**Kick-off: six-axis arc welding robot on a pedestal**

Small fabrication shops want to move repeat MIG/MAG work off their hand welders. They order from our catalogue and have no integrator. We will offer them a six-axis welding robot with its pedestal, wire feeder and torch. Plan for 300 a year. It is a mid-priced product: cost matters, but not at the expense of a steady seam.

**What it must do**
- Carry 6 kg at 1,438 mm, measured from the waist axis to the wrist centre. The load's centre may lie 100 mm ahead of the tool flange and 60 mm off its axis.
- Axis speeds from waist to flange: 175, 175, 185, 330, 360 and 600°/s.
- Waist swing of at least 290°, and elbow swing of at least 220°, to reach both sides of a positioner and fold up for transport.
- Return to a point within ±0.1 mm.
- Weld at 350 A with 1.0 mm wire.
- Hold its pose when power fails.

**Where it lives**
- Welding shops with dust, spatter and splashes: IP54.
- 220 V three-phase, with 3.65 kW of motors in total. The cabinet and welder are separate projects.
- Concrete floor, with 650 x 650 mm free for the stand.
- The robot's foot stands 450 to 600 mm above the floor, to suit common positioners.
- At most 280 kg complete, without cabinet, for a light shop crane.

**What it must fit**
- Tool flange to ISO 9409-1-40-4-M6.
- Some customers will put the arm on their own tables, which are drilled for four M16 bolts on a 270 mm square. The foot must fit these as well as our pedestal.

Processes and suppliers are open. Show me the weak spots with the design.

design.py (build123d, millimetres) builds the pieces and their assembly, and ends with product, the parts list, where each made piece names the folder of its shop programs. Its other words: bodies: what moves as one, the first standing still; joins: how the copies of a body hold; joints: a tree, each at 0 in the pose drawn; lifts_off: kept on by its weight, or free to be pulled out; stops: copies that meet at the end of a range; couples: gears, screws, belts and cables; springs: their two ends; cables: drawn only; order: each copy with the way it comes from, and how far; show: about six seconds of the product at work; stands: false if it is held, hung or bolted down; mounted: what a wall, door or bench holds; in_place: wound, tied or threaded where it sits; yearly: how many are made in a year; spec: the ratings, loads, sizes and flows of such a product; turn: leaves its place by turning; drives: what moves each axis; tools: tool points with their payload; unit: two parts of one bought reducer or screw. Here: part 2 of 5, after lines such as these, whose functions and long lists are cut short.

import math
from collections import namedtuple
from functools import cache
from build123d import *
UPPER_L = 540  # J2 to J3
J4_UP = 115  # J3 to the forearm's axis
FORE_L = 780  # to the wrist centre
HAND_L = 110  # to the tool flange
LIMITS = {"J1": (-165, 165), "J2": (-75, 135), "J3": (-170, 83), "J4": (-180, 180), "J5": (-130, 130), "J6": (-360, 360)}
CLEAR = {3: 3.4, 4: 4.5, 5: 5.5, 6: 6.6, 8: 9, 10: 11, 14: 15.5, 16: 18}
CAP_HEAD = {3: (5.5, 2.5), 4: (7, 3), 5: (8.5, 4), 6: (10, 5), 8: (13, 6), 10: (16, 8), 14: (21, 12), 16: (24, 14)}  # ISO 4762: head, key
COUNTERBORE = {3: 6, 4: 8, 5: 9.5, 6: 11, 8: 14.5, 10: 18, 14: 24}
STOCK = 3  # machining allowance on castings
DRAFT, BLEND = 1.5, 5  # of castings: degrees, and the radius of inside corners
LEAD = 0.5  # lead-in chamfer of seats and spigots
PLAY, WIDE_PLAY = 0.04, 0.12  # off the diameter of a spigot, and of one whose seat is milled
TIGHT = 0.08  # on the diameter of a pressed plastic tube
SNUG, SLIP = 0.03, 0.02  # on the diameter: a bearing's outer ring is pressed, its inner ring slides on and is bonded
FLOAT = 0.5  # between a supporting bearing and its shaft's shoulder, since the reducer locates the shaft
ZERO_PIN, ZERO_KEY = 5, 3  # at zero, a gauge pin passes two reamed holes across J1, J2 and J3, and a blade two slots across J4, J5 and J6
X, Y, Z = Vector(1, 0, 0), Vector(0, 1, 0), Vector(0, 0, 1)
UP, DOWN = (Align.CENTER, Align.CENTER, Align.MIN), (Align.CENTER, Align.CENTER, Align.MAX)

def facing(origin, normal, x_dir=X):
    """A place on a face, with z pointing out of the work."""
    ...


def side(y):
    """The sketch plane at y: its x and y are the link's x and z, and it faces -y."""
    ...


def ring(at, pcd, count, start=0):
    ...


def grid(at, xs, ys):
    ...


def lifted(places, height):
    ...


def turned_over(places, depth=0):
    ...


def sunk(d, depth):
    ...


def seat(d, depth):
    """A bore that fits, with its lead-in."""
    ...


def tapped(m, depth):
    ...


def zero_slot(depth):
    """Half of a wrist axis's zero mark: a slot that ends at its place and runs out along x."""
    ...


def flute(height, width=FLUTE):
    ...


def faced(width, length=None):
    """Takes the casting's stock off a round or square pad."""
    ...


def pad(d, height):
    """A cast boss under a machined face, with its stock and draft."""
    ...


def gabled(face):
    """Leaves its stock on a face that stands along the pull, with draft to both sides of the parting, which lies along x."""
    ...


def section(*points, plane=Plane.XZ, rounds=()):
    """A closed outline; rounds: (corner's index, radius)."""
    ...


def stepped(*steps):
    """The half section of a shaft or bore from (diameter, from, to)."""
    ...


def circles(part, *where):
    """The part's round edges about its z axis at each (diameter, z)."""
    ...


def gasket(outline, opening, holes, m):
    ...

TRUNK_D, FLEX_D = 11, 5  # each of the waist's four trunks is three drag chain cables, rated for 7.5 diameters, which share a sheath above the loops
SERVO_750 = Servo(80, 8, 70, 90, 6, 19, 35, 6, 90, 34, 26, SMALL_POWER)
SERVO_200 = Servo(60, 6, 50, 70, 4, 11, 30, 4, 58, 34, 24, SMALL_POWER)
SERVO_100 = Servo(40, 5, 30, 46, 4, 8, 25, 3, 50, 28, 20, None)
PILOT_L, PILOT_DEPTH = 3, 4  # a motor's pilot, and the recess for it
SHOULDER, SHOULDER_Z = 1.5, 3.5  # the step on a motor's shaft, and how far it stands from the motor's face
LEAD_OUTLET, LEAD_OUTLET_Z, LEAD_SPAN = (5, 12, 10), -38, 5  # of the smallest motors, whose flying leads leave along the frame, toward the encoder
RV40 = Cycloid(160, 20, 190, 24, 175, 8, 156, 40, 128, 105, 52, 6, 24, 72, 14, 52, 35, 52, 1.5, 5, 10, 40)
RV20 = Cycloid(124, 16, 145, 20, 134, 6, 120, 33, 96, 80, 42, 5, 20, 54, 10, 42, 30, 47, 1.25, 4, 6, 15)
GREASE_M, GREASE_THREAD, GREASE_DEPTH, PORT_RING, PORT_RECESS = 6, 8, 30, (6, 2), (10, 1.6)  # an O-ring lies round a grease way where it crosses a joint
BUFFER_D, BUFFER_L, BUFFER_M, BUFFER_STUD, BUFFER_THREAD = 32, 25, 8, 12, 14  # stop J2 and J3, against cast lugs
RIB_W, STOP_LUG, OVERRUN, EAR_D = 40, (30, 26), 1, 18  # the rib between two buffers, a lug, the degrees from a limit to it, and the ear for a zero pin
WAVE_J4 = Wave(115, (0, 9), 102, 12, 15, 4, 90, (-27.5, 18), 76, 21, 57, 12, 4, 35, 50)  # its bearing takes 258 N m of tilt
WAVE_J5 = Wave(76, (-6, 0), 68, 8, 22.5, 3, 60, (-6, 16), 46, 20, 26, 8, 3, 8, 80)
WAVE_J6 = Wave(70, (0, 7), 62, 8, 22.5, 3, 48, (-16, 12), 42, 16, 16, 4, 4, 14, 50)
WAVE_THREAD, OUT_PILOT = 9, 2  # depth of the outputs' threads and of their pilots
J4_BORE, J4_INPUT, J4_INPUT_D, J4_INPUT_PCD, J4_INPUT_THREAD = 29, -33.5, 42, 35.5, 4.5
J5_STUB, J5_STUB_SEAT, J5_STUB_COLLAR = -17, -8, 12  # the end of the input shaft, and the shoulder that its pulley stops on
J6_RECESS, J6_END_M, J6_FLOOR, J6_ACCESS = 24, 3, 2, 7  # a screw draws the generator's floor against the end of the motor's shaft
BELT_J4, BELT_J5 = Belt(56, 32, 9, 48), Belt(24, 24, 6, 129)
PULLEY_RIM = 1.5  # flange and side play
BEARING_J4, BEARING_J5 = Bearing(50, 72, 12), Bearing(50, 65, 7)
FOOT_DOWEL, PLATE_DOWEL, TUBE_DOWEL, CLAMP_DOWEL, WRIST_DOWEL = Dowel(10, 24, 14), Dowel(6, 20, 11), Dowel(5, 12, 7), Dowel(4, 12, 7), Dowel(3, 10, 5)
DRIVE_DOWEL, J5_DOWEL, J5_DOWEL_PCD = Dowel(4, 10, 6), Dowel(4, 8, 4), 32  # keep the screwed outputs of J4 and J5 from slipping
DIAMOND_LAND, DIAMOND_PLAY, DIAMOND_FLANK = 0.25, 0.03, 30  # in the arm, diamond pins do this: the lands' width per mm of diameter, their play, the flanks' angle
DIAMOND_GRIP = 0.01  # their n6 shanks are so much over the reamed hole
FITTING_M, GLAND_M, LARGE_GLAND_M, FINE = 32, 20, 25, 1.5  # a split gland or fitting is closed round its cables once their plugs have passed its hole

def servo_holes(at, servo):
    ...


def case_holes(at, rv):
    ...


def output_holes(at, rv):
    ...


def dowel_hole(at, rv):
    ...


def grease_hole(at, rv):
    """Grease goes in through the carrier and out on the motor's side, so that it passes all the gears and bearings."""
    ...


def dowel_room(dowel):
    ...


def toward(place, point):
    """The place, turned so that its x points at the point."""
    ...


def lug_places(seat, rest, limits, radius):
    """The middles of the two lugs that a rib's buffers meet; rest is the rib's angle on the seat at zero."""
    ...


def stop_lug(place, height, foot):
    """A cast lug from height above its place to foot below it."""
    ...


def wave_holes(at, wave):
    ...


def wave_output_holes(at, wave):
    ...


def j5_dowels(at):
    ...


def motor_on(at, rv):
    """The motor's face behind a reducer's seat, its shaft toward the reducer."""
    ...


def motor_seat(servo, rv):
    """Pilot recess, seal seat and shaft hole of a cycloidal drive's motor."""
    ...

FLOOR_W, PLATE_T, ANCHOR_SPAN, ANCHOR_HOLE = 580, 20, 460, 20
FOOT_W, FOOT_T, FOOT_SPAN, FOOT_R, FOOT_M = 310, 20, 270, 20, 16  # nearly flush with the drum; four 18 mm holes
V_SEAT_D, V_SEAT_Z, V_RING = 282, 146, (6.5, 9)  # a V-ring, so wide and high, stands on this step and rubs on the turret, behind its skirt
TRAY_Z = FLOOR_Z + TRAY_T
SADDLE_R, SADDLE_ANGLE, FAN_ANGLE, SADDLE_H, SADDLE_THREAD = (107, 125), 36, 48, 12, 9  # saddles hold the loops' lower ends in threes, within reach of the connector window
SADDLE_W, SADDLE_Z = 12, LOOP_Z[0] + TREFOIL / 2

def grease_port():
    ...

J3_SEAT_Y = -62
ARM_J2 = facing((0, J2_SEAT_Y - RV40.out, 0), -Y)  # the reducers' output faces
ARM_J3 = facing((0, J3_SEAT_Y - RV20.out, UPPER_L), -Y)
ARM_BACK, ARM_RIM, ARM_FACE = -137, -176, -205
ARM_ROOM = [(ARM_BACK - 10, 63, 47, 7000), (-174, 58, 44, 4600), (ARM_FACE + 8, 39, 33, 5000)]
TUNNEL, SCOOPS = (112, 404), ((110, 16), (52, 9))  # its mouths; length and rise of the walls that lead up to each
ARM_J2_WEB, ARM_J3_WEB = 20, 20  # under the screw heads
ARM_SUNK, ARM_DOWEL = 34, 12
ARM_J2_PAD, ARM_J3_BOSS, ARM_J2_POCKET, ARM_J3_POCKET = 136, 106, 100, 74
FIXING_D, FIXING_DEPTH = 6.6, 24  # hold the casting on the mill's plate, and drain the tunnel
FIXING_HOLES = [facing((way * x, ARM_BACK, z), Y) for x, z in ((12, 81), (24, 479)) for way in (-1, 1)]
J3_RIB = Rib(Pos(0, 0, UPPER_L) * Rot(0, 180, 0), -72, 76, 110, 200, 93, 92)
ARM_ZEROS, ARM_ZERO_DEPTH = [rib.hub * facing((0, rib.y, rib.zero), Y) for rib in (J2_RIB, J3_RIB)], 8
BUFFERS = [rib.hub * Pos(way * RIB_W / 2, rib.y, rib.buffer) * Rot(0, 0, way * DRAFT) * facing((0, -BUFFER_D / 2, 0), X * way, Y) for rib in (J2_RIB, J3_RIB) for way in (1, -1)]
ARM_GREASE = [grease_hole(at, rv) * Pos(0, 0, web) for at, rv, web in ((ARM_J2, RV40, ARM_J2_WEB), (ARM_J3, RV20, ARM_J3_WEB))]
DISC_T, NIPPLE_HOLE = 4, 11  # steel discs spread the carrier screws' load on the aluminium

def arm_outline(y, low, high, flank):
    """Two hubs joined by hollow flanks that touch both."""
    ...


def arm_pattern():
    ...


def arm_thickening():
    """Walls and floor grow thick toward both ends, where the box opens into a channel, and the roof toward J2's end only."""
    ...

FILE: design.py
@cache
def arm_room():
    with BuildPart() as room:
        loft([arm_outline(*row) for row in ARM_ROOM])
        fillet(room.faces().sort_by(Axis.Y)[-1].edges(), BLEND)
        fillet(room.faces().sort_by(Axis.Y)[0].edges(), 8)
        add(arm_thickening(), mode=Mode.SUBTRACT)
        with Locations(ARM_J3 * Pos(0, 0, ARM_J3_WEB + STOCK)):
            Cylinder(ARM_J3_POCKET / 2 - STOCK, 30, align=UP)
        fillet(room.faces().sort_by(Axis.Y)[-1].edges(), 3)
    return room.part


@cache
def arm_scoops():
    """What opens the tunnel's two ends, down to the rims of the hubs."""
    with BuildPart() as scoops:
        for mouth, (run, rise), way, end in zip(TUNNEL, SCOOPS, (-1, 1), (-90, UPPER_L + 70)):
            cut = [(ARM_FACE - 4, mouth - way * 2), (ARM_RIM - rise, mouth + way * 12), (ARM_RIM, mouth + way * run), (ARM_RIM, end), (ARM_FACE - 4, end)]
            extrude(section(*cut, plane=Plane.YZ, rounds=((1, 25), (2, 80))), 90, both=True)
    return scoops.part


@cache
def arm_casting():
    with BuildPart() as arm:
        add(arm_pattern())
        add(arm_scoops(), mode=Mode.SUBTRACT)
        add(arm_room(), mode=Mode.SUBTRACT)
        with Locations(ARM_J2 * Pos(0, 0, ARM_J2_WEB)):
            pad(ARM_J2_POCKET - 4, 4)
        fillet(arm.edges(Select.NEW), 2)
    return arm.part


def make_upper_arm():
    with BuildPart() as arm:
        add(arm_casting())
        for at, rv, web, pocket, boss in ((ARM_J2, RV40, ARM_J2_WEB, ARM_J2_POCKET, ARM_J2_PAD), (ARM_J3, RV20, ARM_J3_WEB, ARM_J3_POCKET, ARM_J3_BOSS)):
            with Locations(*turned_over([at], rv.pilot_l)):
                faced(boss + 4)
                seat(rv.pilot, rv.pilot_l)
            with Locations(at * Pos(0, 0, web)):
                Cylinder(pocket / 2, ARM_SUNK, align=UP, mode=Mode.SUBTRACT)
            with Locations(*lifted(output_holes(at, rv), web)):
                sunk(CLEAR[rv.out_m], web)
            with Locations(*turned_over([dowel_hole(at, rv)])):
                sunk(rv.dowel, ARM_DOWEL)
            with Locations(*turned_over([grease_hole(at, rv)])):
                sunk(*PORT_RECESS)
        with Locations(*ARM_GREASE):
            grease_port()
        with Locations(*BUFFERS):
            tapped(BUFFER_M, BUFFER_THREAD)
        with Locations(*ARM_ZEROS):
            sunk(ZERO_PIN, ARM_ZERO_DEPTH)
        with Locations(*FIXING_HOLES):
            sunk(FIXING_D, FIXING_DEPTH)
    return arm.part


def pressure_disc(rv, pocket):
    with BuildPart() as disc:
        Cylinder(pocket / 2 - 0.5, DISC_T, align=UP)
        with Locations(*output_holes(Pos(0, 0, DISC_T), rv)):
            sunk(CLEAR[rv.out_m], DISC_T)
        with Locations(grease_hole(Pos(0, 0, DISC_T), rv)):
            sunk(NIPPLE_HOLE, DISC_T)
    return disc.part


def make_j2_pressure_disc():
    return pressure_disc(RV40, ARM_J2_POCKET)


def make_j3_pressure_disc():
    return pressure_disc(RV20, ARM_J3_POCKET)


# ---------------------------------------------------------------- elbow: x runs along the forearm
ELBOW_RING, ELBOW_NEAR, ELBOW_FAR, ELBOW_PARTING = 166, -58, 92, -20
ELBOW_HALF, ELBOW_FRONT, ELBOW_PLATE_T = 60, 127, 15
ELBOW_TOP, ELBOW_BOTTOM = J4_UP + ELBOW_HALF, J4_UP - ELBOW_HALF
ELBOW_SLANT, ELBOW_REAR = 28, -33  # the rear face leans, and meets the top at this x
ELBOW_ROOM = (130, 90)
ELBOW_MID = (ELBOW_NEAR + ELBOW_FAR) / 2
J3_SEAT = facing((0, J3_SEAT_Y, 0), -Y)
J3_MOTOR = motor_on(J3_SEAT, RV20) * Rot(0, 0, 180)
J3_BOSS, J3_CASE_THREAD, J3_MOTOR_THREAD, FRONT_THREAD, REAR_THREAD = 86, 17, 14, 12, 8
ELBOW_SPOT, NIPPLE_SPOT, J3_MOTOR_SPOT = 45, 16, (J3_BOSS + 12,) * 2
J3_LUGS, J3_LUG_H = lug_places(J3_SEAT, -90, LIMITS["J3"], J3_RIB.buffer), J3_SEAT_Y - J3_RIB.y + BUFFER_D - 2
J3_ZERO = facing((0, ELBOW_NEAR, -J3_RIB.zero), -Y)
J3_GREASE = facing((-56, ELBOW_PARTING + 2, 0), Y)
J4_RELIEF = (WAVE_J4.body + 4, 14)
ELBOW_BOSS, ELBOW_THREAD = 12, 12  # the conduit's boss stands so high that its cables turn to the rear before they reach the J4 drive
ELBOW_FITTING = facing((100, ELBOW_NEAR - ELBOW_BOSS, 134), -Y)
FRONT_FACE = facing((ELBOW_FRONT, 0, J4_UP), X, Y)
FRONT_SCREWS, FRONT_DOWELS = grid(Pos(), (-40, 42, 74), (-52, 52)), grid(Pos(), (58,), (-52, 52))
REAR_FACE = facing((ELBOW_REAR - ELBOW_HALF * math.tan(math.radians(ELBOW_SLANT)), ELBOW_MID, J4_UP), (-math.cos(math.radians(ELBOW_SLANT)), 0, math.sin(math.radians(ELBOW_SLANT))), -Y)
REAR_SCREWS = grid(Pos(), (-70, 70), (-20, 20)) + grid(Pos(), (-60, 60), (-57, 57)) + [Pos(0, -57)]  # none lies under the feeder's bracket
PAD_H = 8
FEEDER_PAD, FEEDER_PAD_SIZE, BRACKET_THREAD = Pos(45, 10, ELBOW_TOP + PAD_H), (128, 76), 16
BRACKET_SCREWS = grid(FEEDER_PAD, (-48, 48), (-24, 24))
ELBOW_WALL = ELBOW_MID - ELBOW_ROOM[0] / 2 - ELBOW_NEAR
POWER_BLOCK, SIGNAL_BLOCK = (facing((x, ELBOW_NEAR + ELBOW_WALL, J4_UP + z), Y) for x, z in ((18, 27), (-12, -27)))  # both a finger's length from the rear opening
BLOCK_THREADS = grid(facing((0, 0, 0), -Z), (-8, 2), (0,))
BLOCK_SCREWS = [block * p for block in (POWER_BLOCK, SIGNAL_BLOCK) for p in lifted(BLOCK_THREADS, ELBOW_WALL)]


@cache
def elbow_pattern():
    slant = math.tan(math.radians(ELBOW_SLANT))
    rear, front = ELBOW_REAR - 5, ELBOW_FRONT + 5
    box = [(rear - 2 * ELBOW_HALF * slant, ELBOW_BOTTOM), (rear, ELBOW_TOP), (front, ELBOW_TOP), (front, ELBOW_BOTTOM)]
    with BuildPart() as elbow:
        with BuildSketch(side(ELBOW_PARTING)) as near:
            Polygon(*box, (120, ELBOW_BOTTOM - 8), (79, -14), (-79, -14), align=None)
            Circle(ELBOW_RING / 2)
            fillet(near.vertices(), 9)
        extrude(amount=ELBOW_PARTING - ELBOW_NEAR, taper=1)
        fillet(elbow.faces().sort_by(Axis.Y)[0].edges(), 7)
        with BuildSketch(Plane(J3_MOTOR).offset(J3_MOTOR.position.Y - ELBOW_PARTING)):  # J3 motor's boss
            RectangleRounded(J3_BOSS + 2, J3_BOSS + 2, 8)
        extrude(amount=ELBOW_PARTING - J3_MOTOR.position.Y - STOCK, taper=DRAFT)
        fillet(elbow.edges(Select.LAST).group_by(Axis.Y)[0], 4)
        extrude(section(*box, plane=side(ELBOW_PARTING), rounds=[(k, 9) for k in range(4)]), ELBOW_PARTING - ELBOW_FAR, taper=1)
        fillet(elbow.faces().sort_by(Axis.Y)[-1].edges(), 6)
        for place, d, height in ((ELBOW_FITTING, FITTING_M + 9, ELBOW_BOSS + 2), (J3_SEAT, RV20.flange + 7, 6)):
            with Locations(place):
                pad(d, height)
            fillet(elbow.edges(Select.NEW), 3)
        add([stop_lug(place, J3_LUG_H, ELBOW_PARTING - J3_SEAT_Y) for place in J3_LUGS])
        with BuildSketch(side(ELBOW_PARTING)):  # ear for the zero pin
            with Locations((0, J3_ZERO.position.Z + EAR_D / 2)):
                SlotCenterToCenter(EAR_D, EAR_D, rotation=90)
        extrude(amount=ELBOW_PARTING - ELBOW_NEAR, taper=1)
        with Locations(J3_GREASE):
            pad(14, 4)
        with Locations(J3_SEAT * Pos(0, 0, STOCK)):
            Cone(RV20.spigot / 2 - STOCK - 1, RV20.spigot / 2 - STOCK, RV20.back + 2, align=DOWN, mode=Mode.SUBTRACT)
        fillet(elbow.edges(Select.LAST).group_by(Axis.Y)[-1], 3)
        with BuildSketch(side(ELBOW_PARTING)) as rib:  # pad for the feeder's bracket
            with Locations((FEEDER_PAD.position.X, ELBOW_TOP)):
                RectangleRounded(FEEDER_PAD_SIZE[0], 2 * (STOCK + PAD_H + 1), 3)
        for way in (-1, 1):
            extrude(rib.sketch, ELBOW_PARTING - FEEDER_PAD.position.Y + way * FEEDER_PAD_SIZE[1] / 2, taper=1)
    return elbow.part


@cache
def elbow_room():
    with BuildPart() as room:  # open at front and rear
        with BuildSketch(Plane(FRONT_FACE).offset(40)):
            with Locations((ELBOW_MID, 0)):
                RectangleRounded(*ELBOW_ROOM, 8)
        extrude(amount=-300)
    return room.part


def make_elbow_housing():
    with BuildPart() as elbow:
        add(elbow_pattern())
        add(elbow_room(), mode=Mode.SUBTRACT)
        with Locations(J3_SEAT):
            faced(RV20.flange + 11)
            seat(RV20.spigot, RV20.back + 2)
        with Locations(*case_holes(J3_SEAT, RV20)):
            tapped(RV20.m, J3_CASE_THREAD)
        with Locations(J3_ZERO):
            sunk(ZERO_PIN, ELBOW_PARTING - ELBOW_NEAR)
        with Locations(ELBOW_FITTING):
            faced(ELBOW_SPOT)
            sunk(FITTING_M, ELBOW_THREAD)
            sunk(FITTING_M - FINE, ELBOW_BOSS + ELBOW_WALL + 1)
        with Locations(*turned_over([J3_MOTOR])):
            faced(*J3_MOTOR_SPOT)
            motor_seat(SERVO_750, RV20)
        with Locations(*turned_over(servo_holes(J3_MOTOR, SERVO_750))):
            tapped(SERVO_750.m, J3_MOTOR_THREAD)
        with Locations(FRONT_FACE, REAR_FACE):
            faced(220, 170)
        with Locations(*[FRONT_FACE * p for p in FRONT_SCREWS]):
            tapped(6, FRONT_THREAD)
        with Locations(*[FRONT_FACE * p for p in FRONT_DOWELS]):
            sunk(PLATE_DOWEL.d, PLATE_DOWEL.pressed)
        with Locations(FRONT_FACE):
            sunk(*J4_RELIEF)
        with Locations(*[REAR_FACE * p for p in REAR_SCREWS]):
            tapped(4, REAR_THREAD)
        with Locations(FEEDER_PAD):
            faced(*FEEDER_PAD_SIZE)
        with Locations(*BRACKET_SCREWS):
            tapped(8, BRACKET_THREAD)
        with Locations(*BLOCK_SCREWS):
            sunk(CLEAR[4], ELBOW_WALL)
        with Locations(J3_GREASE):
            faced(NIPPLE_SPOT)
            grease_port()
    return elbow.part


REAR_COVER, REAR_T = (150, 126), 6
REAR_GLANDS, LARGE_GLAND = grid(Pos(0, 0, REAR_T), (-24, 14), (-30,)), Pos(38, 21, REAR_T)


def make_rear_cover():
    with BuildPart() as cover:
        with BuildSketch():
            RectangleRounded(*REAR_COVER, 6)
        extrude(amount=REAR_T)
        with Locations(*lifted(REAR_SCREWS, REAR_T)):
            sunk(CLEAR[4], REAR_T)
        with Locations(*REAR_GLANDS):
            sunk(GLAND_M, REAR_T)
        with Locations(LARGE_GLAND):
            sunk(LARGE_GLAND_M, REAR_T)
    return cover.part


def make_rear_gasket():
    opening = RectangleRounded(ELBOW_ROOM[0], ELBOW_ROOM[1] / math.cos(math.radians(ELBOW_SLANT)), 8)
    return gasket(RectangleRounded(*REAR_COVER, 6), opening, REAR_SCREWS, 4)


# The J4 drive is built on the front plate, whose z runs along the forearm from the elbow's front face
J4_SEAT = FRONT_FACE * Pos(0, 0, ELBOW_PLATE_T)
SPACER_L, SPACER_AF, J4_PLATE_T = 40, 8, 6
SPACERS = grid(Pos(), (44, 70), (-36, 36))
J4_PLATE = FRONT_FACE * Pos(0, 0, -SPACER_L - J4_PLATE_T)
J4_MOTOR = J4_PLATE * Pos(BELT_J4.centres, 0) * Rot(0, 0, 180)
J4_BELT = J4_SEAT * Pos(0, 0, J4_INPUT + OUT_PILOT - BELT_J4.width / 2 - PULLEY_RIM)
BELT_SLOT = 3  # travel for tightening


def make_front_plate():
    top = Pos(0, 0, ELBOW_PLATE_T)
    with BuildPart() as plate:
        with BuildSketch():
            with Locations((ELBOW_MID, 0)):
                RectangleRounded(ELBOW_FAR - ELBOW_NEAR + 2, 2 * ELBOW_HALF, 8)
        extrude(amount=ELBOW_PLATE_T)
        with Locations(top):
            seat(WAVE_J4.body, ELBOW_PLATE_T)
        with Locations(*wave_holes(top, WAVE_J4)):
            sunk(WAVE_J4.m, ELBOW_PLATE_T)
        with Locations(*lifted(SPACERS, ELBOW_PLATE_T)):
            sunk(5, ELBOW_PLATE_T)
        with Locations(*lifted(FRONT_DOWELS, ELBOW_PLATE_T)):
            sunk(PLATE_DOWEL.d, ELBOW_PLATE_T)
        with Locations(*lifted(FRONT_SCREWS, ELBOW_PLATE_T)):
            sunk(CLEAR[6], ELBOW_PLATE_T)
    return plate.part


def motor_plate(servo, size, thick, slots, m):
    """Carries a belt's motor, and slides along x to tighten the belt."""
    with BuildPart() as plate:
        with BuildSketch():
            RectangleRounded(*size)
            Circle(servo.pilot / 2 + 0.1, mode=Mode.SUBTRACT)
            with Locations(*slots):
                SlotCenterToCenter(BELT_SLOT, CLEAR[m], mode=Mode.SUBTRACT)
        extrude(amount=thick)
        with Locations(*servo_holes(Pos(0, 0, thick), servo)):
            sunk(servo.m, thick)
    return plate.part


J4_PLATE_SIZE = (60, 84, 7)
J4_SLOTS = [(p.position.X - BELT_J4.centres, p.position.Y) for p in SPACERS]
GUARD_R, GUARD_WALL, GUARD_Z, GUARD_END, GUARD_NOTCH = 34, 2.5, (-36, -13.5), 17, 16  # a hood keeps the cables off the J4 pulley and belt
GUARD_EAR, GUARD_EAR_T, GUARD_POST = (22, 11), 3, 9
GUARD_SCREWS = grid(facing((0, 0, -SPACER_L - J4_PLATE_T), -Z), (24,), (-36.5, 36.5))
GUARD_THREADS = [Pos(p.position.X - BELT_J4.centres, p.position.Y, J4_PLATE_T) for p in GUARD_SCREWS]


def make_j4_motor_plate():
    with BuildPart() as plate:
        add(motor_plate(SERVO_200, J4_PLATE_SIZE, J4_PLATE_T, J4_SLOTS, 5))
        with Locations(*GUARD_THREADS):
            sunk(4, J4_PLATE_T)
    return plate.part


def guard_outline(radius, z):
    with BuildSketch(Plane.XY.offset(z)) as outline:
        with Locations((GUARD_R, 0)):
            SlotCenterToCenter(2 * GUARD_R, 2 * radius)
    return outline.sketch


def make_j4_belt_guard():
    back, front = GUARD_Z
    with BuildPart() as guard:
        extrude(guard_outline(GUARD_R, back), front - back)
        fillet(guard.faces().sort_by(Axis.Z)[0].edges(), GUARD_WALL + 1)
        extrude(guard_outline(GUARD_R - GUARD_WALL, back + GUARD_WALL), front - back, mode=Mode.SUBTRACT)
        extrude(guard_outline(GUARD_NOTCH, back), GUARD_WALL, mode=Mode.SUBTRACT)  # the guide tube passes here
        split(bisect_by=Plane.YZ.offset(GUARD_END), keep=Keep.BOTTOM)
        for screw in GUARD_SCREWS:
            with Locations((GUARD_END - GUARD_POST, screw.position.Y, screw.position.Z)):
                Box(*GUARD_EAR, GUARD_EAR_T, align=(Align.MIN, Align.CENTER, Align.MAX))
                Box(GUARD_POST, GUARD_EAR[1], back + GUARD_POST - screw.position.Z, align=(Align.MIN, Align.CENTER, Align.MIN))
        with Locations(*lifted(GUARD_SCREWS, GUARD_EAR_T)):
            sunk(CLEAR[4], GUARD_EAR_T)
    return guard.part


NOSE_D, NOSE_COLLAR, NOSE_CONE, NOSE_SEAT, NOSE_FLUTE, NOSE_THREAD = 118, 12, 56, 24, 8, 15
NOSE_START = WAVE_J4.flange_z[1]  # it lies on the reducer's flange, under the same screws
NOSE_FLUTES = [Rot(0, 0, WAVE_J4.start + 360 * k / WAVE_J4.count) * Pos(WAVE_J4.pcd / 2, 0, NOSE_SEAT) for k in range(WAVE_J4.count)]
# The nose and the forearm tube stand still. The J4 shaft runs through them, in the reducer's bearing and a second one at the tube's mouth
# J1 and J2 at their peaks, with 6 kg at full reach, put 2.2 kN on that one (static rating 11.8), and leave 170 N m at most on the reducer's.
TUBE_D, TUBE_BORE, TUBE_FLANGE, TUBE_FLANGE_T, TUBE_PCD, TUBE_COUNT, TUBE_SPIGOT, TUBE_REGISTER = 80, 66, 102, 12, 90, 6, 4, 74
TUBE_START, TUBE_CONE, TUBE_END = 70, 120, 255
TUBE_LIP_D, TUBE_LIP_L, TUBE_SEAT, TUBE_NOTCH = 78, 7, 18, 4  # the mouth is relieved for the fork's screws, and notched for the zero blade
SCALLOP_D, SCALLOP_R = 40, TUBE_D / 2 + 0.25
NOSE_ROOM = (85, WAVE_J4.body_z[1] + 1, 36)  # for the shaft's foot and its screws
NOSE_BORE = ((WAVE_J4.body + PLAY, NOSE_START, NOSE_ROOM[1]), NOSE_ROOM, (TUBE_BORE, NOSE_ROOM[2], TUBE_START - TUBE_SPIGOT - 1), (TUBE_REGISTER, TUBE_START - TUBE_SPIGOT - 1, TUBE_START))
NOSE_DOWEL = Pos(0, -TUBE_PCD / 2, TUBE_START)  # clocks the tube
J4_ZERO, ZERO_SLOT_L = Rot(0, 0, 90), 6
TUBE_ZERO = J4_ZERO * Pos((BEARING_J4.outer - ZERO_KEY) / 2, 0, TUBE_END - TUBE_NOTCH)
TUBE = stepped((TUBE_REGISTER - PLAY, TUBE_START - TUBE_SPIGOT, TUBE_START), (TUBE_FLANGE, TUBE_START, TUBE_START + TUBE_FLANGE_T))
TUBE += stepped((TUBE_D, TUBE_CONE, TUBE_END - TUBE_LIP_L), (TUBE_LIP_D, TUBE_END - TUBE_LIP_L, TUBE_END))


def make_nose():
    with BuildPart() as nose:
        outside = [(TUBE_FLANGE / 2, TUBE_START), (TUBE_FLANGE / 2, NOSE_CONE), (NOSE_D / 2, NOSE_COLLAR), (NOSE_D / 2, NOSE_START)]
        revolve(section(*stepped(*NOSE_BORE), *outside), Axis.Z)
        chamfer(circles(nose.part, NOSE_BORE[0][:2], NOSE_BORE[-1][::2]), LEAD)
        with Locations(*NOSE_FLUTES):
            flute(TUBE_START, NOSE_FLUTE)
            sunk(CLEAR[WAVE_J4.m], NOSE_SEAT)
        with Locations(*ring(Pos(0, 0, TUBE_START), TUBE_PCD, TUBE_COUNT)):
            tapped(5, NOSE_THREAD)
        with Locations(NOSE_DOWEL):
            sunk(TUBE_DOWEL.d, TUBE_DOWEL.pressed)
    return nose.part


def make_forearm_tube():
    with BuildPart() as tube:
        revolve(section(*TUBE, (TUBE_BORE / 2, TUBE_END), (TUBE_BORE / 2, TUBE[0][1])), Axis.Z)
        chamfer(circles(tube.part, (2 * TUBE[0][0], TUBE[0][1])), LEAD)
        with Locations((0, 0, TUBE_END)):
            seat(BEARING_J4.outer - SNUG, TUBE_SEAT)
        flange = Pos(0, 0, TUBE_START + TUBE_FLANGE_T)
        with Locations(*ring(flange, 2 * SCALLOP_R + SCALLOP_D, TUBE_COUNT)):
            Cylinder(SCALLOP_D / 2, TUBE_CONE - TUBE_START - TUBE_FLANGE_T, align=UP, mode=Mode.SUBTRACT)
        with Locations(*ring(flange, TUBE_PCD, TUBE_COUNT)):
            sunk(CLEAR[5], TUBE_FLANGE_T)
        with Locations(*turned_over([NOSE_DOWEL])):
            dowel_room(TUBE_DOWEL)
        with Locations(TUBE_ZERO):
            zero_slot(TUBE_NOTCH)
    return tube.part


# ---------------------------------------------------------------- forearm: its round pieces have z along J4, from the J4 reducer's seat
J4_X = ELBOW_FRONT + ELBOW_PLATE_T
J4_AXIS = facing((J4_X, 0, 0), X, Y)
J4_FLANGE_START = TUBE_END + 1
J4_FLANGE_END = J4_FLANGE_START + TUBE_FLANGE_T
SHAFT_START, SHAFT_WEB, SHAFT_JOURNAL, SHAFT_END = WAVE_J4.out - OUT_PILOT, WAVE_J4.out + 8, TUBE_END - TUBE_SEAT - 2, J4_FLANGE_START + TUBE_SPIGOT
SHAFT_FOOT, SHAFT_D, SHAFT_WAY, J4_GUIDE_SEAT = 82, 48, 28, 32
SHAFT_PCD, SHAFT_COUNT, SHAFT_THREAD = 39, 8, 15

SHAFT = ((SHAFT_FOOT, SHAFT_START, SHAFT_WEB), (SHAFT_D, SHAFT_WEB, SHAFT_JOURNAL - 3), (BEARING_J4.bore - SLIP, SHAFT_JOURNAL, SHAFT_END))
J4_GUIDE_ROOM = (40, WAVE_J4.out, WAVE_J4.out + 3)  # shuts the guide tube's collar in against the reducer
J4_GUIDE, J4_GUIDE_BORE = ((J4_BORE - 2, -56, WAVE_J4.out + 0.2), (38, WAVE_J4.out + 0.2, J4_GUIDE_ROOM[2]), (J4_GUIDE_SEAT + TIGHT, J4_GUIDE_ROOM[2], SHAFT_WEB + 10)), 23
SHAFT_BORE = ((WAVE_J4.out_d, SHAFT_START, WAVE_J4.out), J4_GUIDE_ROOM, (J4_GUIDE_SEAT, J4_GUIDE_ROOM[2], J4_GUIDE[-1][2] + 1), (SHAFT_WAY, J4_GUIDE[-1][2] + 1, SHAFT_END))
SHAFT_SCREWS, SHAFT_DOWEL = ring(Pos(0, 0, SHAFT_END), SHAFT_PCD, SHAFT_COUNT, 180 / SHAFT_COUNT), Pos(0, -SHAFT_PCD / 2, SHAFT_END)
J4_FLANGE = ((TUBE_FLANGE, J4_FLANGE_START, J4_FLANGE_END), (TUBE_REGISTER - WIDE_PLAY, J4_FLANGE_END, J4_FLANGE_END + TUBE_SPIGOT))
J4_FLANGE_BORE = ((BEARING_J4.bore + SLIP, J4_FLANGE_START, SHAFT_END), (SHAFT_WAY, SHAFT_END, J4_FLANGE[1][2]))
J4_FLANGE_ZERO = J4_ZERO * Pos((TUBE_FLANGE - ZERO_KEY) / 2, 0, J4_FLANGE_START)
FORK_DOWEL = facing((0, -TUBE_PCD / 2, J4_FLANGE_END), -Z)  # clocks the fork


def make_j4_shaft():
    with BuildPart() as shaft:
        revolve(section(*stepped(*SHAFT), *stepped(*SHAFT_BORE)[::-1]), Axis.Z)
        chamfer(circles(shaft.part, SHAFT[0][:2], SHAFT[-1][::2], SHAFT_BORE[0][:2], SHAFT_BORE[2][:2]), LEAD)
        with Locations(*wave_output_holes(Pos(0, 0, SHAFT_WEB), WAVE_J4)):
            sunk(CLEAR[WAVE_J4.out_m], SHAFT_WEB)
        with Locations(*SHAFT_SCREWS):
            tapped(5, SHAFT_THREAD)
        with Locations(SHAFT_DOWEL):
            sunk(DRIVE_DOWEL.d, DRIVE_DOWEL.pressed)
    return shaft.part


def make_j4_flange():
    """Carries the wrist on the end of the J4 shaft."""
    with BuildPart() as flange:
        revolve(section(*stepped(*J4_FLANGE), *stepped(*J4_FLANGE_BORE)[::-1]), Axis.Z)
        chamfer(circles(flange.part, J4_FLANGE[0][:2], J4_FLANGE[1][::2], J4_FLANGE_BORE[0][:2], J4_FLANGE_BORE[1][::2]), LEAD)
        with Locations(*lifted(SHAFT_SCREWS, TUBE_FLANGE_T), *ring(Pos(0, 0, J4_FLANGE_END), TUBE_PCD, TUBE_COUNT)):
            sunk(CLEAR[5], TUBE_FLANGE_T)
        with Locations(*turned_over([SHAFT_DOWEL])):
            dowel_room(DRIVE_DOWEL)
        with Locations(*turned_over([FORK_DOWEL])):
            dowel_room(TUBE_DOWEL)
        with Locations(J4_FLANGE_ZERO):
            zero_slot(TUBE_FLANGE_T)
    return flange.part


def make_j4_guide_tube():
    with BuildPart() as guide:
        revolve(section(*stepped(*J4_GUIDE), (J4_GUIDE_BORE / 2, J4_GUIDE[-1][2]), (J4_GUIDE_BORE / 2, J4_GUIDE[0][1])), Axis.Z)
        chamfer(circles(guide.part, J4_GUIDE[0][:2], J4_GUIDE[-1][::2]), LEAD)
    return guide.part


FORK_X = J4_X + J4_FLANGE_END
FORK_REAR = facing((FORK_X, 0, 0), -X, Y)
SLEEVE_D, SLEEVE_BORE, SLEEVE_X, SLEEVE_L = 136, 126, 450, 162
DRUM_D, DRUM_WALL = 124.5, 5
FORK_R, FORK_SIDE, FORK_GAP, FORK_BOSS, FORK_BOSS_D, FORK_THROAT = 43, 50, 39.5, 34, 75, 84
FORK_NEAR, FORK_FAR = facing((FORE_L, -FORK_SIDE, 0), -Y), facing((FORE_L, FORK_SIDE, 0), Y)
COVER_L, COVER_H, COVER_WALL, COVER_SEAT = 162, 23, 4, 8
COVER_ROWS = [(-STOCK, 0, 0), (12, 0.4, 0.4), (COVER_H, 11, 2)]  # z, and how far its side and its end stand in
COVER_ROOM = [(-STOCK, 3.6, 3.6), (11, 4.2, 4.2), (COVER_H - COVER_WALL, 12.5, 6)]
COVER_SCREWS, COVER_BOSS = grid(Pos(), (-94, -42), (-36, 36)), 6.4
J5_SEAT = facing((FORE_L, -FORK_SIDE, 0), Y)
J5_POCKET, J5_POCKET_DEPTH, J5_PLATE_SIZE, J5_PLATE_T = (56, 70), 8, (46, 66, 4), 4
J5_MOTOR = FORK_NEAR * Pos(-BELT_J5.centres, 0, -J5_POCKET_DEPTH)
J5_SLOTS = [(x, y) for x in (-13, 13) for y in (-27, 27)]
J5_BELT = FORK_NEAR * Pos(-BELT_J5.centres, 0, BELT_J5.width / 2 + PULLEY_RIM - J5_STUB_SEAT)
J5_HUB_D, J5_HUB_L = 14, J5_POCKET_DEPTH - J5_STUB_SEAT - SHOULDER_Z  # the motor's pulley stops on its shaft's shoulder, in line with the other
J5_SHOULDER = WAVE_J5.body  # bored in line with the reducer's seat
FORK_THREAD, COVER_THREAD, J5_CASE_THREAD, J5_PLATE_THREAD = 15, 10, 11, 9
WRIST_BLOCK_X = -69
WRIST_BLOCK, WRIST_BLOCK_SIZE = FORK_FAR * Pos(WRIST_BLOCK_X, 0), (22, 58, 16)  # the wrist's motors plug in under the far cover
WRIST_BLOCK_SCREWS, WRIST_BLOCK_SEAT = grid(Pos(), (0,), (-22, 2)), 5
J5_ZERO = facing((FORE_L + FORK_R - ZERO_KEY, FORK_GAP + 3, 0), X, -Y)
FORK_LUG, FORK_LUG_SIZE = Pos(FORK_X + 12, -33, 46), (16, 16)  # a small lug on the flange, within the sleeve's bore
SLEEVE_SCREWS = [facing((x, DRUM_D / 2, 0), Y) for x in (470, 594)]


@cache
def fork_pattern():
    end, r = SLEEVE_X + SLEEVE_L, DRUM_D / 2
    with BuildPart() as fork:
        drum = [(FORK_X - 2 * STOCK, 0), (FORK_X - 2 * STOCK, TUBE_FLANGE / 2), (FORK_X + 18, TUBE_FLANGE / 2), (SLEEVE_X - 8, r), (end, r), (end + 4, 0)]
        revolve(section(*drum, plane=Plane.XY, rounds=((2, 10), (3, 6), (4, 3))), Axis.X)
        gabled(FORK_REAR)
        with BuildSketch(Plane(FORK_LUG)):
            RectangleRounded(*FORK_LUG_SIZE, 4)
        extrude(amount=-22, taper=-DRAFT)
        with BuildSketch(side(0)) as cheek:
            with Locations((FORE_L, 0)):
                Circle(FORK_R)
                Rectangle(FORE_L - end + 20, 2 * FORK_R, align=(Align.MAX, Align.CENTER))
        prongs = extrude(cheek.sketch, FORK_SIDE + 2 * STOCK, both=True, mode=Mode.PRIVATE)
        wide = FORK_SIDE + STOCK
        across = section((wide + 1, 0), (wide, 50), (-wide, 50), (-wide - 1, 0), (-wide, -50), (wide, -50), plane=Plane.YZ.offset(end))
        add(prongs & extrude(across, 250, dir=X, mode=Mode.PRIVATE))
        fillet(fork.edges(Select.NEW).filter_by_position(Axis.X, end + 0.5, end + 4), BLEND)
    return fork.part


@cache
def fork_room():
    end, r, x = SLEEVE_X + SLEEVE_L, DRUM_D / 2 - DRUM_WALL, FORE_L - BELT_J5.centres
    with BuildPart() as room:  # with its prints at the rear and at the J5 motor's two windows
        bore = [(FORK_X - 32, 0), (FORK_X - 30, 33), (FORK_X + 20, 33), (SLEEVE_X - 2, r), (end - 8, r), (end - 8, 0)]
        revolve(section(*bore, plane=Plane.XY, rounds=((2, 8), (3, 8), (4, 5))), Axis.X)
        with BuildSketch(Plane.YZ.offset(end - 12)):
            with Locations((8, 0)):
                RectangleRounded(60, 68, 6)
        extrude(amount=x + 30 - end + 12)
        fillet(room.faces().sort_by(Axis.X)[-1].edges(), BLEND)
        for height, y in ((44, -70), (60, 70)):
            with BuildSketch(side(0)):
                with Locations((x, 0)):
                    RectangleRounded(J5_POCKET[0] - 4, height, 5)
            extrude(amount=-y)
    return room.part


@cache
def fork_gap():
    with BuildPart() as gap:
        with BuildSketch():
            with Locations((FORE_L - FORK_THROAT + 80, 0)):
                RectangleRounded(160, 2 * FORK_GAP, 6)
        extrude(amount=FORK_R + 12, both=True)
        with Locations(*turned_over([FORK_NEAR, FORK_FAR], FORK_SIDE - FORK_BOSS)):
            Cone(FORK_BOSS_D / 2 + 1, FORK_BOSS_D / 2, FORK_GAP - FORK_BOSS + 1, align=DOWN, mode=Mode.SUBTRACT)
        fillet(gap.edges(Select.NEW), 3)
    return gap.part


def make_wrist_fork():
    with BuildPart() as fork:
        add(fork_pattern())
        add([fork_room(), fork_gap()], mode=Mode.SUBTRACT)
        with Locations(FORK_REAR):
            faced(TUBE_FLANGE + 4)
            seat(TUBE_REGISTER, TUBE_SPIGOT + 1)
        with Locations(*ring(FORK_REAR, TUBE_PCD, TUBE_COUNT)):
            tapped(5, FORK_THREAD)
        with Locations(J4_AXIS * FORK_DOWEL):
            sunk(TUBE_DOWEL.d, TUBE_DOWEL.pressed)
        with Locations(J5_ZERO):
            zero_slot(ZERO_SLOT_L)
        with Locations(FORK_NEAR * Pos(-COVER_L - 1 + 110, 0), FORK_FAR * Pos(-COVER_L - 1 + 110, 0)):
            faced(220, 100)
        for face in (FORK_NEAR, FORK_FAR):
            with Locations(*[face * p for p in COVER_SCREWS[:2]]):
                tapped(4, COVER_THREAD)
            with Locations(*[face * p for p in COVER_SCREWS[2:]]):
                sunk(4, FORK_SIDE - FORK_GAP)
        with Locations(FORK_NEAR):
            seat(WAVE_J5.body, FORK_SIDE - FORK_BOSS)
        with Locations(*wave_holes(FORK_NEAR, WAVE_J5)):
            tapped(3, J5_CASE_THREAD)
        with BuildSketch(Plane(J5_MOTOR)):
            RectangleRounded(*J5_POCKET, 4)
        extrude(amount=J5_POCKET_DEPTH, mode=Mode.SUBTRACT)
        with Locations(*[J5_MOTOR * Pos(*p) for p in J5_SLOTS]):
            tapped(4, J5_PLATE_THREAD)
        with Locations(FORK_FAR):
            seat(BEARING_J5.outer - SNUG, BEARING_J5.width)
            sunk(J5_SHOULDER, FORK_SIDE - FORK_BOSS)
        with Locations(*[WRIST_BLOCK * p for p in WRIST_BLOCK_SCREWS]):
            sunk(3, FORK_SIDE - FORK_GAP)
        with Locations(*SLEEVE_SCREWS):
            sunk(4, DRUM_WALL + 1)
    return fork.part


def make_sleeve():
    with BuildPart() as sleeve:  # the torch cable slides on it
        Cylinder(SLEEVE_D / 2, SLEEVE_L, align=UP)
        Hole(SLEEVE_BORE / 2)
        with Locations(*SLEEVE_HOLES):
            sunk(CLEAR[4], 8)
    return sleeve.part


SLEEVE_AT = facing((SLEEVE_X, (DRUM_D - SLEEVE_BORE) / 2, 0), X, Y)  # its screws draw it against the drum
SLEEVE_HOLES = [SLEEVE_AT.inverse() * p for p in lifted(SLEEVE_SCREWS, (SLEEVE_D - SLEEVE_BORE) / 2)]


def make_j5_motor_plate():
    return motor_plate(SERVO_100, J5_PLATE_SIZE, J5_PLATE_T, J5_SLOTS, 4)


def cover_outline(z, inset, end):
    with BuildSketch(Plane.XY.offset(z)) as outline:
        Circle(FORK_R - inset)
        Rectangle(COVER_L - end, 2 * (FORK_R - inset), align=(Align.MAX, Align.CENTER))
        fillet(outline.vertices().group_by(Axis.X)[0], 5)
    return outline.sketch


@cache
def cover_body():
    with BuildPart() as body:
        loft([cover_outline(*row) for row in COVER_ROWS], ruled=True)
    return body.part


@cache
def cover_casting():
    """Covers the belt on one side and the hand's leads on the other; its rim lies on z = 0, J5 is its z axis."""
    with BuildPart() as cover:
        add(cover_body())
        loft([cover_outline(*row) for row in COVER_ROOM], ruled=True, mode=Mode.SUBTRACT)
        fillet(cover.faces().filter_by(Plane.XY).sort_by(Axis.Z)[-2].edges(), 2.5)
        with Locations(*lifted(COVER_SCREWS, -STOCK)):
            Cone(COVER_BOSS, COVER_BOSS + 0.5, COVER_H + STOCK, align=UP)
        add(cover_body(), mode=Mode.INTERSECT)
    return cover.part


def make_wrist_cover():
    with BuildPart() as cover:
        add(cover_casting())
        with Locations(facing((-60, 0, 0), -Z)):
            faced(230, 100)
        with Locations(*lifted(COVER_SCREWS, COVER_H)):
            sunk(COUNTERBORE[4], COVER_H - COVER_SEAT)
            sunk(CLEAR[4], COVER_H)
    return cover.part


def make_wrist_gasket():
    with BuildSketch() as opening:
        add(cover_outline(0, *COVER_ROOM[0][1:]))
        with Locations(*COVER_SCREWS):
            Circle(COVER_BOSS, mode=Mode.SUBTRACT)
    return gasket(cover_outline(0, 0, 0), opening.sketch, COVER_SCREWS, 4)


# ---------------------------------------------------------------- hand: x runs along J6 from the wrist centre
HAND_SIDE, HAND_HALF, HAND_TAIL, HAND_POCKET, HAND_PAD = 32, 26.5, -56, 43, 50
HEAD_D, HEAD_X, HEAD_L, HEAD_SPIGOT, HEAD_LIP = 74, 49, 29, 70, 2
HAND_NEAR, HAND_FAR, HAND_FRONT = facing((0, -HAND_SIDE, 0), -Y), facing((0, HAND_SIDE, 0), Y), facing((HEAD_X, 0, 0), X, Y)
HAND_WEB, HAND_HEADS, HAND_DISC_T = 4.5, 33, 2  # under and round the J5 output screws, whose heads bear on a steel disc
HAND_WALL = HAND_SIDE - HAND_POCKET / 2
J5_OUTPUT = facing((0, OUT_PILOT - HAND_SIDE, 0), Y)
J5_DOWELS = [toward(p, J5_OUTPUT.position) for p in turned_over(j5_dowels(J5_OUTPUT))]  # diamond pins: the pilot centres, and they carry J5's peak torque without the screws' friction
PIVOT_SPIGOT, PIVOT_DEPTH, PIVOT_PCD, PIVOT_BORE, PIVOT_SEAT = 34, 13, 41, 24, 10
PIVOT = ((PIVOT_SPIGOT - PLAY, -3, 0), (BEARING_J5.bore - SLIP, 0, FORK_SIDE - HAND_SIDE + FLOAT), (54, FORK_SIDE - HAND_SIDE + FLOAT, FORK_SIDE - HAND_SIDE + 3))
CHANNEL_W, CHANNEL_Y, CHANNEL_END = LEAD_OUTLET[1] + 4, 28, -14  # the J6 motor's leads lie flat in it, ahead of their outlet, and are drawn out by the pivot
HAND_ZERO = facing((HEAD_X - STOCK + ZERO_KEY / 2, HEAD_SPIGOT / 2 + 0.2, 0), Y, -X)
HEAD_DOWEL, HEAD_THREAD = Pos(0, WAVE_J6.pcd / 2), 10
J6_ZERO = Rot(0, 0, 180)
J6_SEAT = HAND_FRONT * Pos(0, 0, HEAD_L)


@cache
def hand_pattern():
    with BuildPart() as hand:
        with BuildSketch(side(0)) as plan:
            with Locations((HAND_TAIL, 0)):
                Rectangle(HEAD_X - 6 - HAND_TAIL, 2 * HAND_HALF + 1, align=(Align.MIN, Align.CENTER))
            fillet(plan.vertices().group_by(Axis.X)[0], 8)
        extrude(amount=HAND_HALF, both=True, taper=1)
        fillet(hand.faces().sort_by(Axis.Y)[0].edges() + hand.faces().sort_by(Axis.Y)[-1].edges(), 6)
        head = [(37, 0), (38, 26), (44, HEAD_D / 2), (HEAD_X + 2 * STOCK, HEAD_D / 2), (HEAD_X + 2 * STOCK, 0)]
        revolve(section(*head, plane=Plane.XY), Axis.X)
        gabled(HAND_FRONT * Rot(0, 0, 90))
        with Locations(HAND_NEAR, HAND_FAR):
            pad(HAND_PAD, 9)
        fillet(hand.edges(Select.NEW), 2)
        with BuildSketch(side(HAND_SIDE)):  # the channel's back
            with Locations((29, 0)):
                RectangleRounded(28, CHANNEL_W + 6, 3)
        extrude(amount=7, taper=-20)
    return hand.part


@cache
def hand_room():
    with BuildPart() as room:  # takes the J6 motor; prints at the front and the pivot
        with BuildSketch(Plane.YZ.offset(HAND_TAIL + 5.5)):
            RectangleRounded(HAND_POCKET, HAND_POCKET, 4)
        extrude(amount=130)
        fillet(room.faces().sort_by(Axis.X)[0].edges(), 2)
        with BuildSketch(Plane.YZ.offset(CHANNEL_END)):
            RectangleRounded(CHANNEL_Y, CHANNEL_W, 2, align=(Align.MIN, Align.CENTER))
        extrude(amount=HAND_TAIL + 135.5 - CHANNEL_END)
        with Locations(HAND_FAR * Pos(0, 0, 22)):
            Cone(PIVOT_SPIGOT / 2 - STOCK, PIVOT_SPIGOT / 2 - STOCK - 1, 35, align=DOWN)
    return room.part


def make_hand():
    with BuildPart() as hand:
        add(hand_pattern())
        add(hand_room(), mode=Mode.SUBTRACT)
        with Locations(HAND_NEAR):
            faced(HAND_PAD + 2)
            seat(WAVE_J5.out_d, OUT_PILOT)
        with Locations(*wave_output_holes(HAND_NEAR, WAVE_J5)):
            sunk(CLEAR[WAVE_J5.out_m], HAND_WALL)
        with Locations(*J5_DOWELS):
            sunk(J5_DOWEL.d, HAND_WALL)
        with Locations(HAND_FAR):
            faced(HAND_PAD + 2)
            seat(PIVOT_SPIGOT, PIVOT_DEPTH)
            sunk(HAND_HEADS, 2 * HAND_SIDE - OUT_PILOT - HAND_WEB)
        with Locations(*ring(HAND_FAR, PIVOT_PCD, 4, 45)):
            sunk(3, PIVOT_DEPTH)
        with Locations(HAND_FRONT):
            faced(HEAD_D + 2)
        revolve(section(*stepped((HEAD_SPIGOT - WIDE_PLAY, -STOCK, 0)), (HEAD_D, 0), (HEAD_D, -STOCK), plane=Plane((HEAD_X, 0, 0), Y, -Z)), Axis.X, mode=Mode.SUBTRACT)
        with Locations(*wave_holes(HAND_FRONT, WAVE_J6)):
            tapped(3, HEAD_THREAD)
        with Locations(HAND_FRONT * HEAD_DOWEL):
            sunk(WRIST_DOWEL.d, HEAD_THREAD)
        with Locations(HAND_ZERO):
            zero_slot(ZERO_SLOT_L)
    return hand.part


def make_j5_pressure_disc():
    with BuildPart() as disc:
        Cylinder((HAND_HEADS - 0.4) / 2, HAND_DISC_T, align=UP)
        with Locations(*wave_output_holes(Pos(0, 0, HAND_DISC_T), WAVE_J5)):
            sunk(CLEAR[WAVE_J5.out_m], HAND_DISC_T)
    return disc.part


def make_j5_pivot():
    with BuildPart() as pivot:  # hollow, for the leads of J6
        end = PIVOT[-1][2]
        revolve(section(*stepped(*PIVOT), (PIVOT_BORE / 2, end), (PIVOT_BORE / 2, PIVOT[0][1])), Axis.Z)
        chamfer(circles(pivot.part, PIVOT[0][:2], PIVOT[1][:2], (PIVOT_BORE, end), (PIVOT_BORE, PIVOT[0][1])), LEAD)
        with Locations(*ring(Pos(0, 0, end), PIVOT_PCD, 4, 45)):
            sunk(COUNTERBORE[3], end - PIVOT_SEAT)
            sunk(CLEAR[3], end)
    return pivot.part


J6_MOTOR_THREAD = 8
HOUSING_ZERO = J6_ZERO * Pos(HEAD_D / 2 - ZERO_KEY / 2, 0, HEAD_L - ZERO_SLOT_L)
HEAD_BORE = ((HEAD_SPIGOT, -HEAD_LIP, 0), (SERVO_100.pilot, 0, PILOT_DEPTH), (20, PILOT_DEPTH, 12), (WAVE_J6.body, 12, HEAD_L))


def make_j6_housing():
    with BuildPart() as housing:
        revolve(section(*stepped(*HEAD_BORE), (HEAD_D / 2, HEAD_L), (HEAD_D / 2, -HEAD_LIP)), Axis.Z)
        chamfer(circles(housing.part, HEAD_BORE[1][:2], HEAD_BORE[3][::2], (HEAD_D, HEAD_L)), LEAD)
        with Locations(*wave_holes(Pos(0, 0, HEAD_L), WAVE_J6)):
            sunk(CLEAR[3], HEAD_L + HEAD_LIP)
        with Locations(*turned_over(servo_holes(Pos(), SERVO_100))):
            tapped(SERVO_100.m, J6_MOTOR_THREAD)
        with Locations(*turned_over([HEAD_DOWEL])):
            sunk(WRIST_DOWEL.d, WRIST_DOWEL.pressed)
        with Locations(HOUSING_ZERO):
            zero_slot(ZERO_SLOT_L)
    return housing.part


# ISO 9409-1-40-4-M6
FLANGE_D, FLANGE_PCD, FLANGE_RECESS, FLANGE_DOWEL, FLANGE_DOWEL_DEPTH, FLANGE_SEAT = 50, 40, 25, 6, 8, 7
FLANGE_T = HAND_L - HEAD_X - HEAD_L - WAVE_J6.out
FLANGE = ((J6_RECESS - PLAY, -OUT_PILOT, 0), (FLANGE_D - PLAY, 0, FLANGE_T))
OUTPUT_DOWEL = Pos(0, 16.5)  # clocks it on the reducer
FLANGE_ZERO = J6_ZERO * Pos(FLANGE_D / 2 - ZERO_KEY / 2, 0, FLANGE_T - ZERO_SLOT_L)
TOOL_FACE = facing((0, 0, 0), X, Y)


def make_tool_flange():
    top = Pos(0, 0, FLANGE_T)
    with BuildPart() as flange:
        revolve(section((0, -OUT_PILOT), *stepped(*FLANGE), (0, FLANGE_T)), Axis.Z)
        chamfer(circles(flange.part, FLANGE[0][:2], FLANGE[1][::2]), LEAD)
        with Locations(top):
            seat(FLANGE_RECESS, FLANGE_T - FLANGE_SEAT)
        with Locations(*wave_output_holes(top, WAVE_J6)):
            sunk(CLEAR[WAVE_J6.out_m], FLANGE_T + OUT_PILOT)
        with Locations(*ring(top, FLANGE_PCD, 4, 45)):
            sunk(6, FLANGE_T)
        with Locations(top * Pos(FLANGE_PCD / 2, 0)):
            sunk(FLANGE_DOWEL, FLANGE_DOWEL_DEPTH)
        with Locations(top * OUTPUT_DOWEL):
            sunk(WRIST_DOWEL.d, FLANGE_T)
        with Locations(FLANGE_ZERO):
            zero_slot(ZERO_SLOT_L)
    return flange.part


# ---------------------------------------------------------------- welding gear
SENSOR_L, SENSOR_FOOT, SENSOR_SPAN = 70, 8, 20
TORCH_OUT, TORCH_D, TORCH_ANGLE, TORCH_BEND = 62, 30, 35, 196
TIP_Z = TORCH_BEND + TORCH_OUT / math.tan(math.radians(TORCH_ANGLE))
CLAMP_T, CLAMP_W, CLAMP_LUG, CLAMP_SLIT = 15, 42, 36, 2.5
CLAMP_SCREWS = grid(Pos(0, 0, CLAMP_T), (0,), (-SENSOR_SPAN / 2, SENSOR_SPAN / 2))
CLAMP_DOWELS, TORCH_PIN = grid(Pos(), (-11, 11), (0,)), Pos(TORCH_OUT - 22, 0, CLAMP_T)  # fix the clamp on the sensor, and the torch's turn in the clamp
PINCH_W = 26
PINCH = facing((TORCH_OUT + CLAMP_LUG - 9, -PINCH_W / 2, CLAMP_T / 2), -Y)


def clamp_outline():
    with BuildSketch() as outline:
        with Locations((TORCH_OUT / 2, 0)):
            SlotCenterToCenter(TORCH_OUT, CLAMP_W)
        with Locations((TORCH_OUT, 0)):
            Rectangle(CLAMP_LUG, PINCH_W, align=(Align.MIN, Align.CENTER))
        corners = outline.vertices().group_by(Axis.X)
        fillet(corners[-2], 7)
        fillet(outline.vertices().group_by(Axis.X)[-1], 2)
    return outline.sketch


def make_torch_clamp():
    with BuildPart() as clamp:
        extrude(clamp_outline(), CLAMP_T)
        with Locations((TORCH_OUT, 0, CLAMP_T)):
            seat(TORCH_D, CLAMP_T)
        with Locations(*CLAMP_SCREWS):
            sunk(CLEAR[5], CLAMP_T)
        with Locations(*lifted(CLAMP_DOWELS, CLAMP_T), TORCH_PIN):
            sunk(CLAMP_DOWEL.d, CLAMP_T)
        with Locations(PINCH):
            sunk(5, PINCH_W)
            sunk(CLEAR[5], PINCH_W / 2)
        with Locations((TORCH_OUT, 0, 0)):
            Box(CLAMP_LUG, CLAMP_SLIT, CLAMP_T, align=(Align.MIN, Align.CENTER, Align.MIN), mode=Mode.SUBTRACT)
    return clamp.part


# The bracket, insulator and feeder have their origin on the elbow's pad.
BRACKET_T, BRACKET_W, BRACKET_FRONT, BRACKET_BACK, BRACKET_R = 6, 96, 70, -286, 6
FLAP_FROM, FLAP_TO, FLAP_H = -210, -115, 30
INSULATOR_X, INSULATOR, INSULATOR_THREAD = -196, (180, 90, 25), 18
INSULATOR_SCREWS = grid(Pos(INSULATOR_X, 0, 0), (-62, 70), (-22, 22))
FEEDER_Z = BRACKET_T + INSULATOR[2]
FEEDER_SCREWS = [Pos(INSULATOR_X + x, y, FEEDER_Z) for x, y in ((-82, 35), (38, 35), (38, 6))]  # clear of the pressure arm
WIRE_Z, ROLL_X, ROLL_D = FEEDER_Z + 48, -236, 30
DRIVE_ROLL = facing((ROLL_X, -8, WIRE_Z - ROLL_D / 2), -Y)


def bracket_web():
    with BuildSketch() as web:
        with Locations(((BRACKET_FRONT + BRACKET_BACK) / 2, 0)):
            RectangleRounded(BRACKET_FRONT - BRACKET_BACK, BRACKET_W - 2 * (BRACKET_R + BRACKET_T), 4)
    return web.sketch


def bracket_holes():
    with BuildSketch() as holes:
        for places, m in (([FEEDER_PAD.inverse() * p for p in BRACKET_SCREWS], 8), (INSULATOR_SCREWS, 6)):
            with Locations(*places):
                Circle(CLEAR[m] / 2)
    return holes.sketch


def make_feeder_bracket():
    with BuildPart() as bracket:
        extrude(bracket_web(), BRACKET_T)
        with BuildSketch(Plane.YZ.offset(FLAP_FROM)):  # two flanges stiffen the overhang
            with Locations((0, BRACKET_T - FLAP_H)):
                RectangleRounded(BRACKET_W, 2 * FLAP_H, BRACKET_R + BRACKET_T)
                RectangleRounded(BRACKET_W - 2 * BRACKET_T, 2 * (FLAP_H - BRACKET_T), BRACKET_R, mode=Mode.SUBTRACT)
                Rectangle(BRACKET_W, FLAP_H, align=(Align.CENTER, Align.MAX), mode=Mode.SUBTRACT)
        extrude(amount=FLAP_TO - FLAP_FROM)
        extrude(bracket_holes(), BRACKET_T, mode=Mode.SUBTRACT)
    return bracket.part


def make_insulator():
    with BuildPart() as block:
        with Locations((INSULATOR_X, 0, BRACKET_T)):
            Box(*INSULATOR, align=UP)
        with Locations(*turned_over(lifted(INSULATOR_SCREWS, BRACKET_T)), *FEEDER_SCREWS):
            tapped(6, INSULATOR_THREAD)
    return block.part


# ---------------------------------------------------------------- bought parts
@cache
def make_screw(m, length):
    head, key = CAP_HEAD[m]
    with BuildPart() as screw:
        Cylinder(head / 2, m, align=UP)
        chamfer(screw.edges().sort_by(Axis.Z)[-1], m / 12)
        Cylinder(m / 2, length, align=DOWN)
        with BuildSketch(Plane.XY.offset(m)):
            RegularPolygon(key / 2, 6, major_radius=False)
        extrude(amount=-m / 2, mode=Mode.SUBTRACT)
    return screw.part


def hexagon(across, height, z=0):
    with BuildSketch(Plane.XY.offset(z)) as outline:
        RegularPolygon(across / 2, 6, major_radius=False)
    extrude(outline.sketch, height)


def make_nut():
    with BuildPart() as nut:
        hexagon(24, 14.8)
        Hole(FOOT_M / 2)
    return nut.part


WASHER_T = 3


def make_washer(bore=17, outer=30, thick=WASHER_T):
    with BuildPart() as washer:
        Cylinder(outer / 2, thick, align=UP)
        Hole(bore / 2)
    return washer.part


def make_anchor():
    with BuildPart() as anchor:  # what stands above the concrete
        Cylinder(FOOT_M / 2, PLATE_T, align=DOWN)
        Cylinder(15, WASHER_T, align=UP)
        hexagon(24, 15, WASHER_T)
        Cylinder(FOOT_M / 2, 34, align=UP)
    return anchor.part


def make_dowel(d, length):
    with BuildPart() as dowel:
        Cylinder(d / 2, length, align=UP)
        chamfer(dowel.edges().filter_by(GeomType.CIRCLE), d / 10)
    return dowel.part


def make_diamond_pin(d, length, shank):
    """Its head bears on two lands across x, and is relieved along x."""
    r, land = (d - DIAMOND_PLAY) / 2, DIAMOND_LAND * d / 2
    crest = math.sqrt(r**2 - land**2)
    slope = math.tan(math.radians(DIAMOND_FLANK))
    tip = land + crest * slope
    with BuildPart() as pin:
        revolve(section((0, 0), *stepped((d + DIAMOND_GRIP, 0, shank), (2 * r, shank, length)), (0, length)), Axis.Z)
        chamfer(circles(pin.part, (d + DIAMOND_GRIP, 0), (2 * r, length)), d / 10)
        with BuildSketch(Plane.XY.offset(shank)):
            Circle(d)
            Polygon((tip, 0), (0, tip / slope), (-tip, 0), (0, -tip / slope), align=None, mode=Mode.SUBTRACT)
        extrude(amount=length - shank, mode=Mode.SUBTRACT)
    return pin.part


def dowels(dowel, places, diamond=False):
    """Each stands out of the face that it is pressed into."""
    pin = make_diamond_pin(*dowel) if diamond else make_dowel(dowel.d, dowel.length)
    return [place * pin for place in lifted(places, -dowel.pressed)]


def make_buffer():
    with BuildPart() as buffer:  # with its steel base and stud
        revolve(section((0, -BUFFER_STUD), *stepped((BUFFER_M, -BUFFER_STUD, 0), (BUFFER_D, 0, BUFFER_L)), (0, BUFFER_L), rounds=((4, 3),)), Axis.Z)
    return buffer.part


def make_v_ring():
    r, (width, height) = V_SEAT_D / 2 - 0.2, V_RING
    with BuildPart() as v_ring:  # stretched from a bore of 247 onto its seat, with its lip bent back
        lip = [(3.5, 0), (3.5, 4.5), (1.8, 5), (width, height - 0.8), (width - 0.6, height), (0, 5.5)]
        revolve(section((r, 0), *[(r + a, b) for a, b in lip]), Axis.Z)
    return v_ring.part


def make_saddle():
    span, centre = SADDLE_R[1] - SADDLE_R[0], SADDLE_Z - TRAY_Z
    with BuildPart() as saddle:
        with Locations((0, 0, SADDLE_H)):
            Box(span + TRUNK_D - 2, SADDLE_W, SADDLE_H - centre - 2, align=DOWN)
            Box(span - 4, SADDLE_W, SADDLE_H, align=DOWN)
            sunk(CLEAR[5], SADDLE_H)
        with Locations(*grid(Pos(0, 0, centre), (-span / 2, span / 2), (0,))):
            Cylinder(TRUNK_D / 2 - 0.1, SADDLE_W, rotation=(90, 0, 0), mode=Mode.SUBTRACT)
    return saddle.part


def make_set_screw(m, length):
    with BuildPart() as screw:
        Cylinder(m / 2, length, align=DOWN)
        with BuildSketch():
            RegularPolygon(m / 4, 6, major_radius=False)
        extrude(amount=-m / 2, mode=Mode.SUBTRACT)
    return screw.part


def make_spacer():
    with BuildPart() as spacer:
        hexagon(SPACER_AF, SPACER_L, -SPACER_L)
        Cylinder(2.5, 8, align=UP)
        with Locations((0, 0, -SPACER_L)):
            Cylinder(2.5, 12, align=UP, mode=Mode.SUBTRACT)
    return spacer.part


def servo_outline(servo, z, notched=True, size=1):
    with BuildSketch(Plane.XY.offset(z)) as outline:
        RectangleRounded(size * servo.frame, size * servo.frame, servo.frame / 8)
        if notched:  # room for the flange's screws and their key
            reach = CAP_HEAD[servo.m][0] / 2 + 0.7
            centre = servo.pcd / math.sqrt(8) - reach + 15
            with GridLocations(2 * centre, 2 * centre, 2, 2):
                RectangleRounded(30, 30, reach, mode=Mode.SUBTRACT)
    return outline.sketch
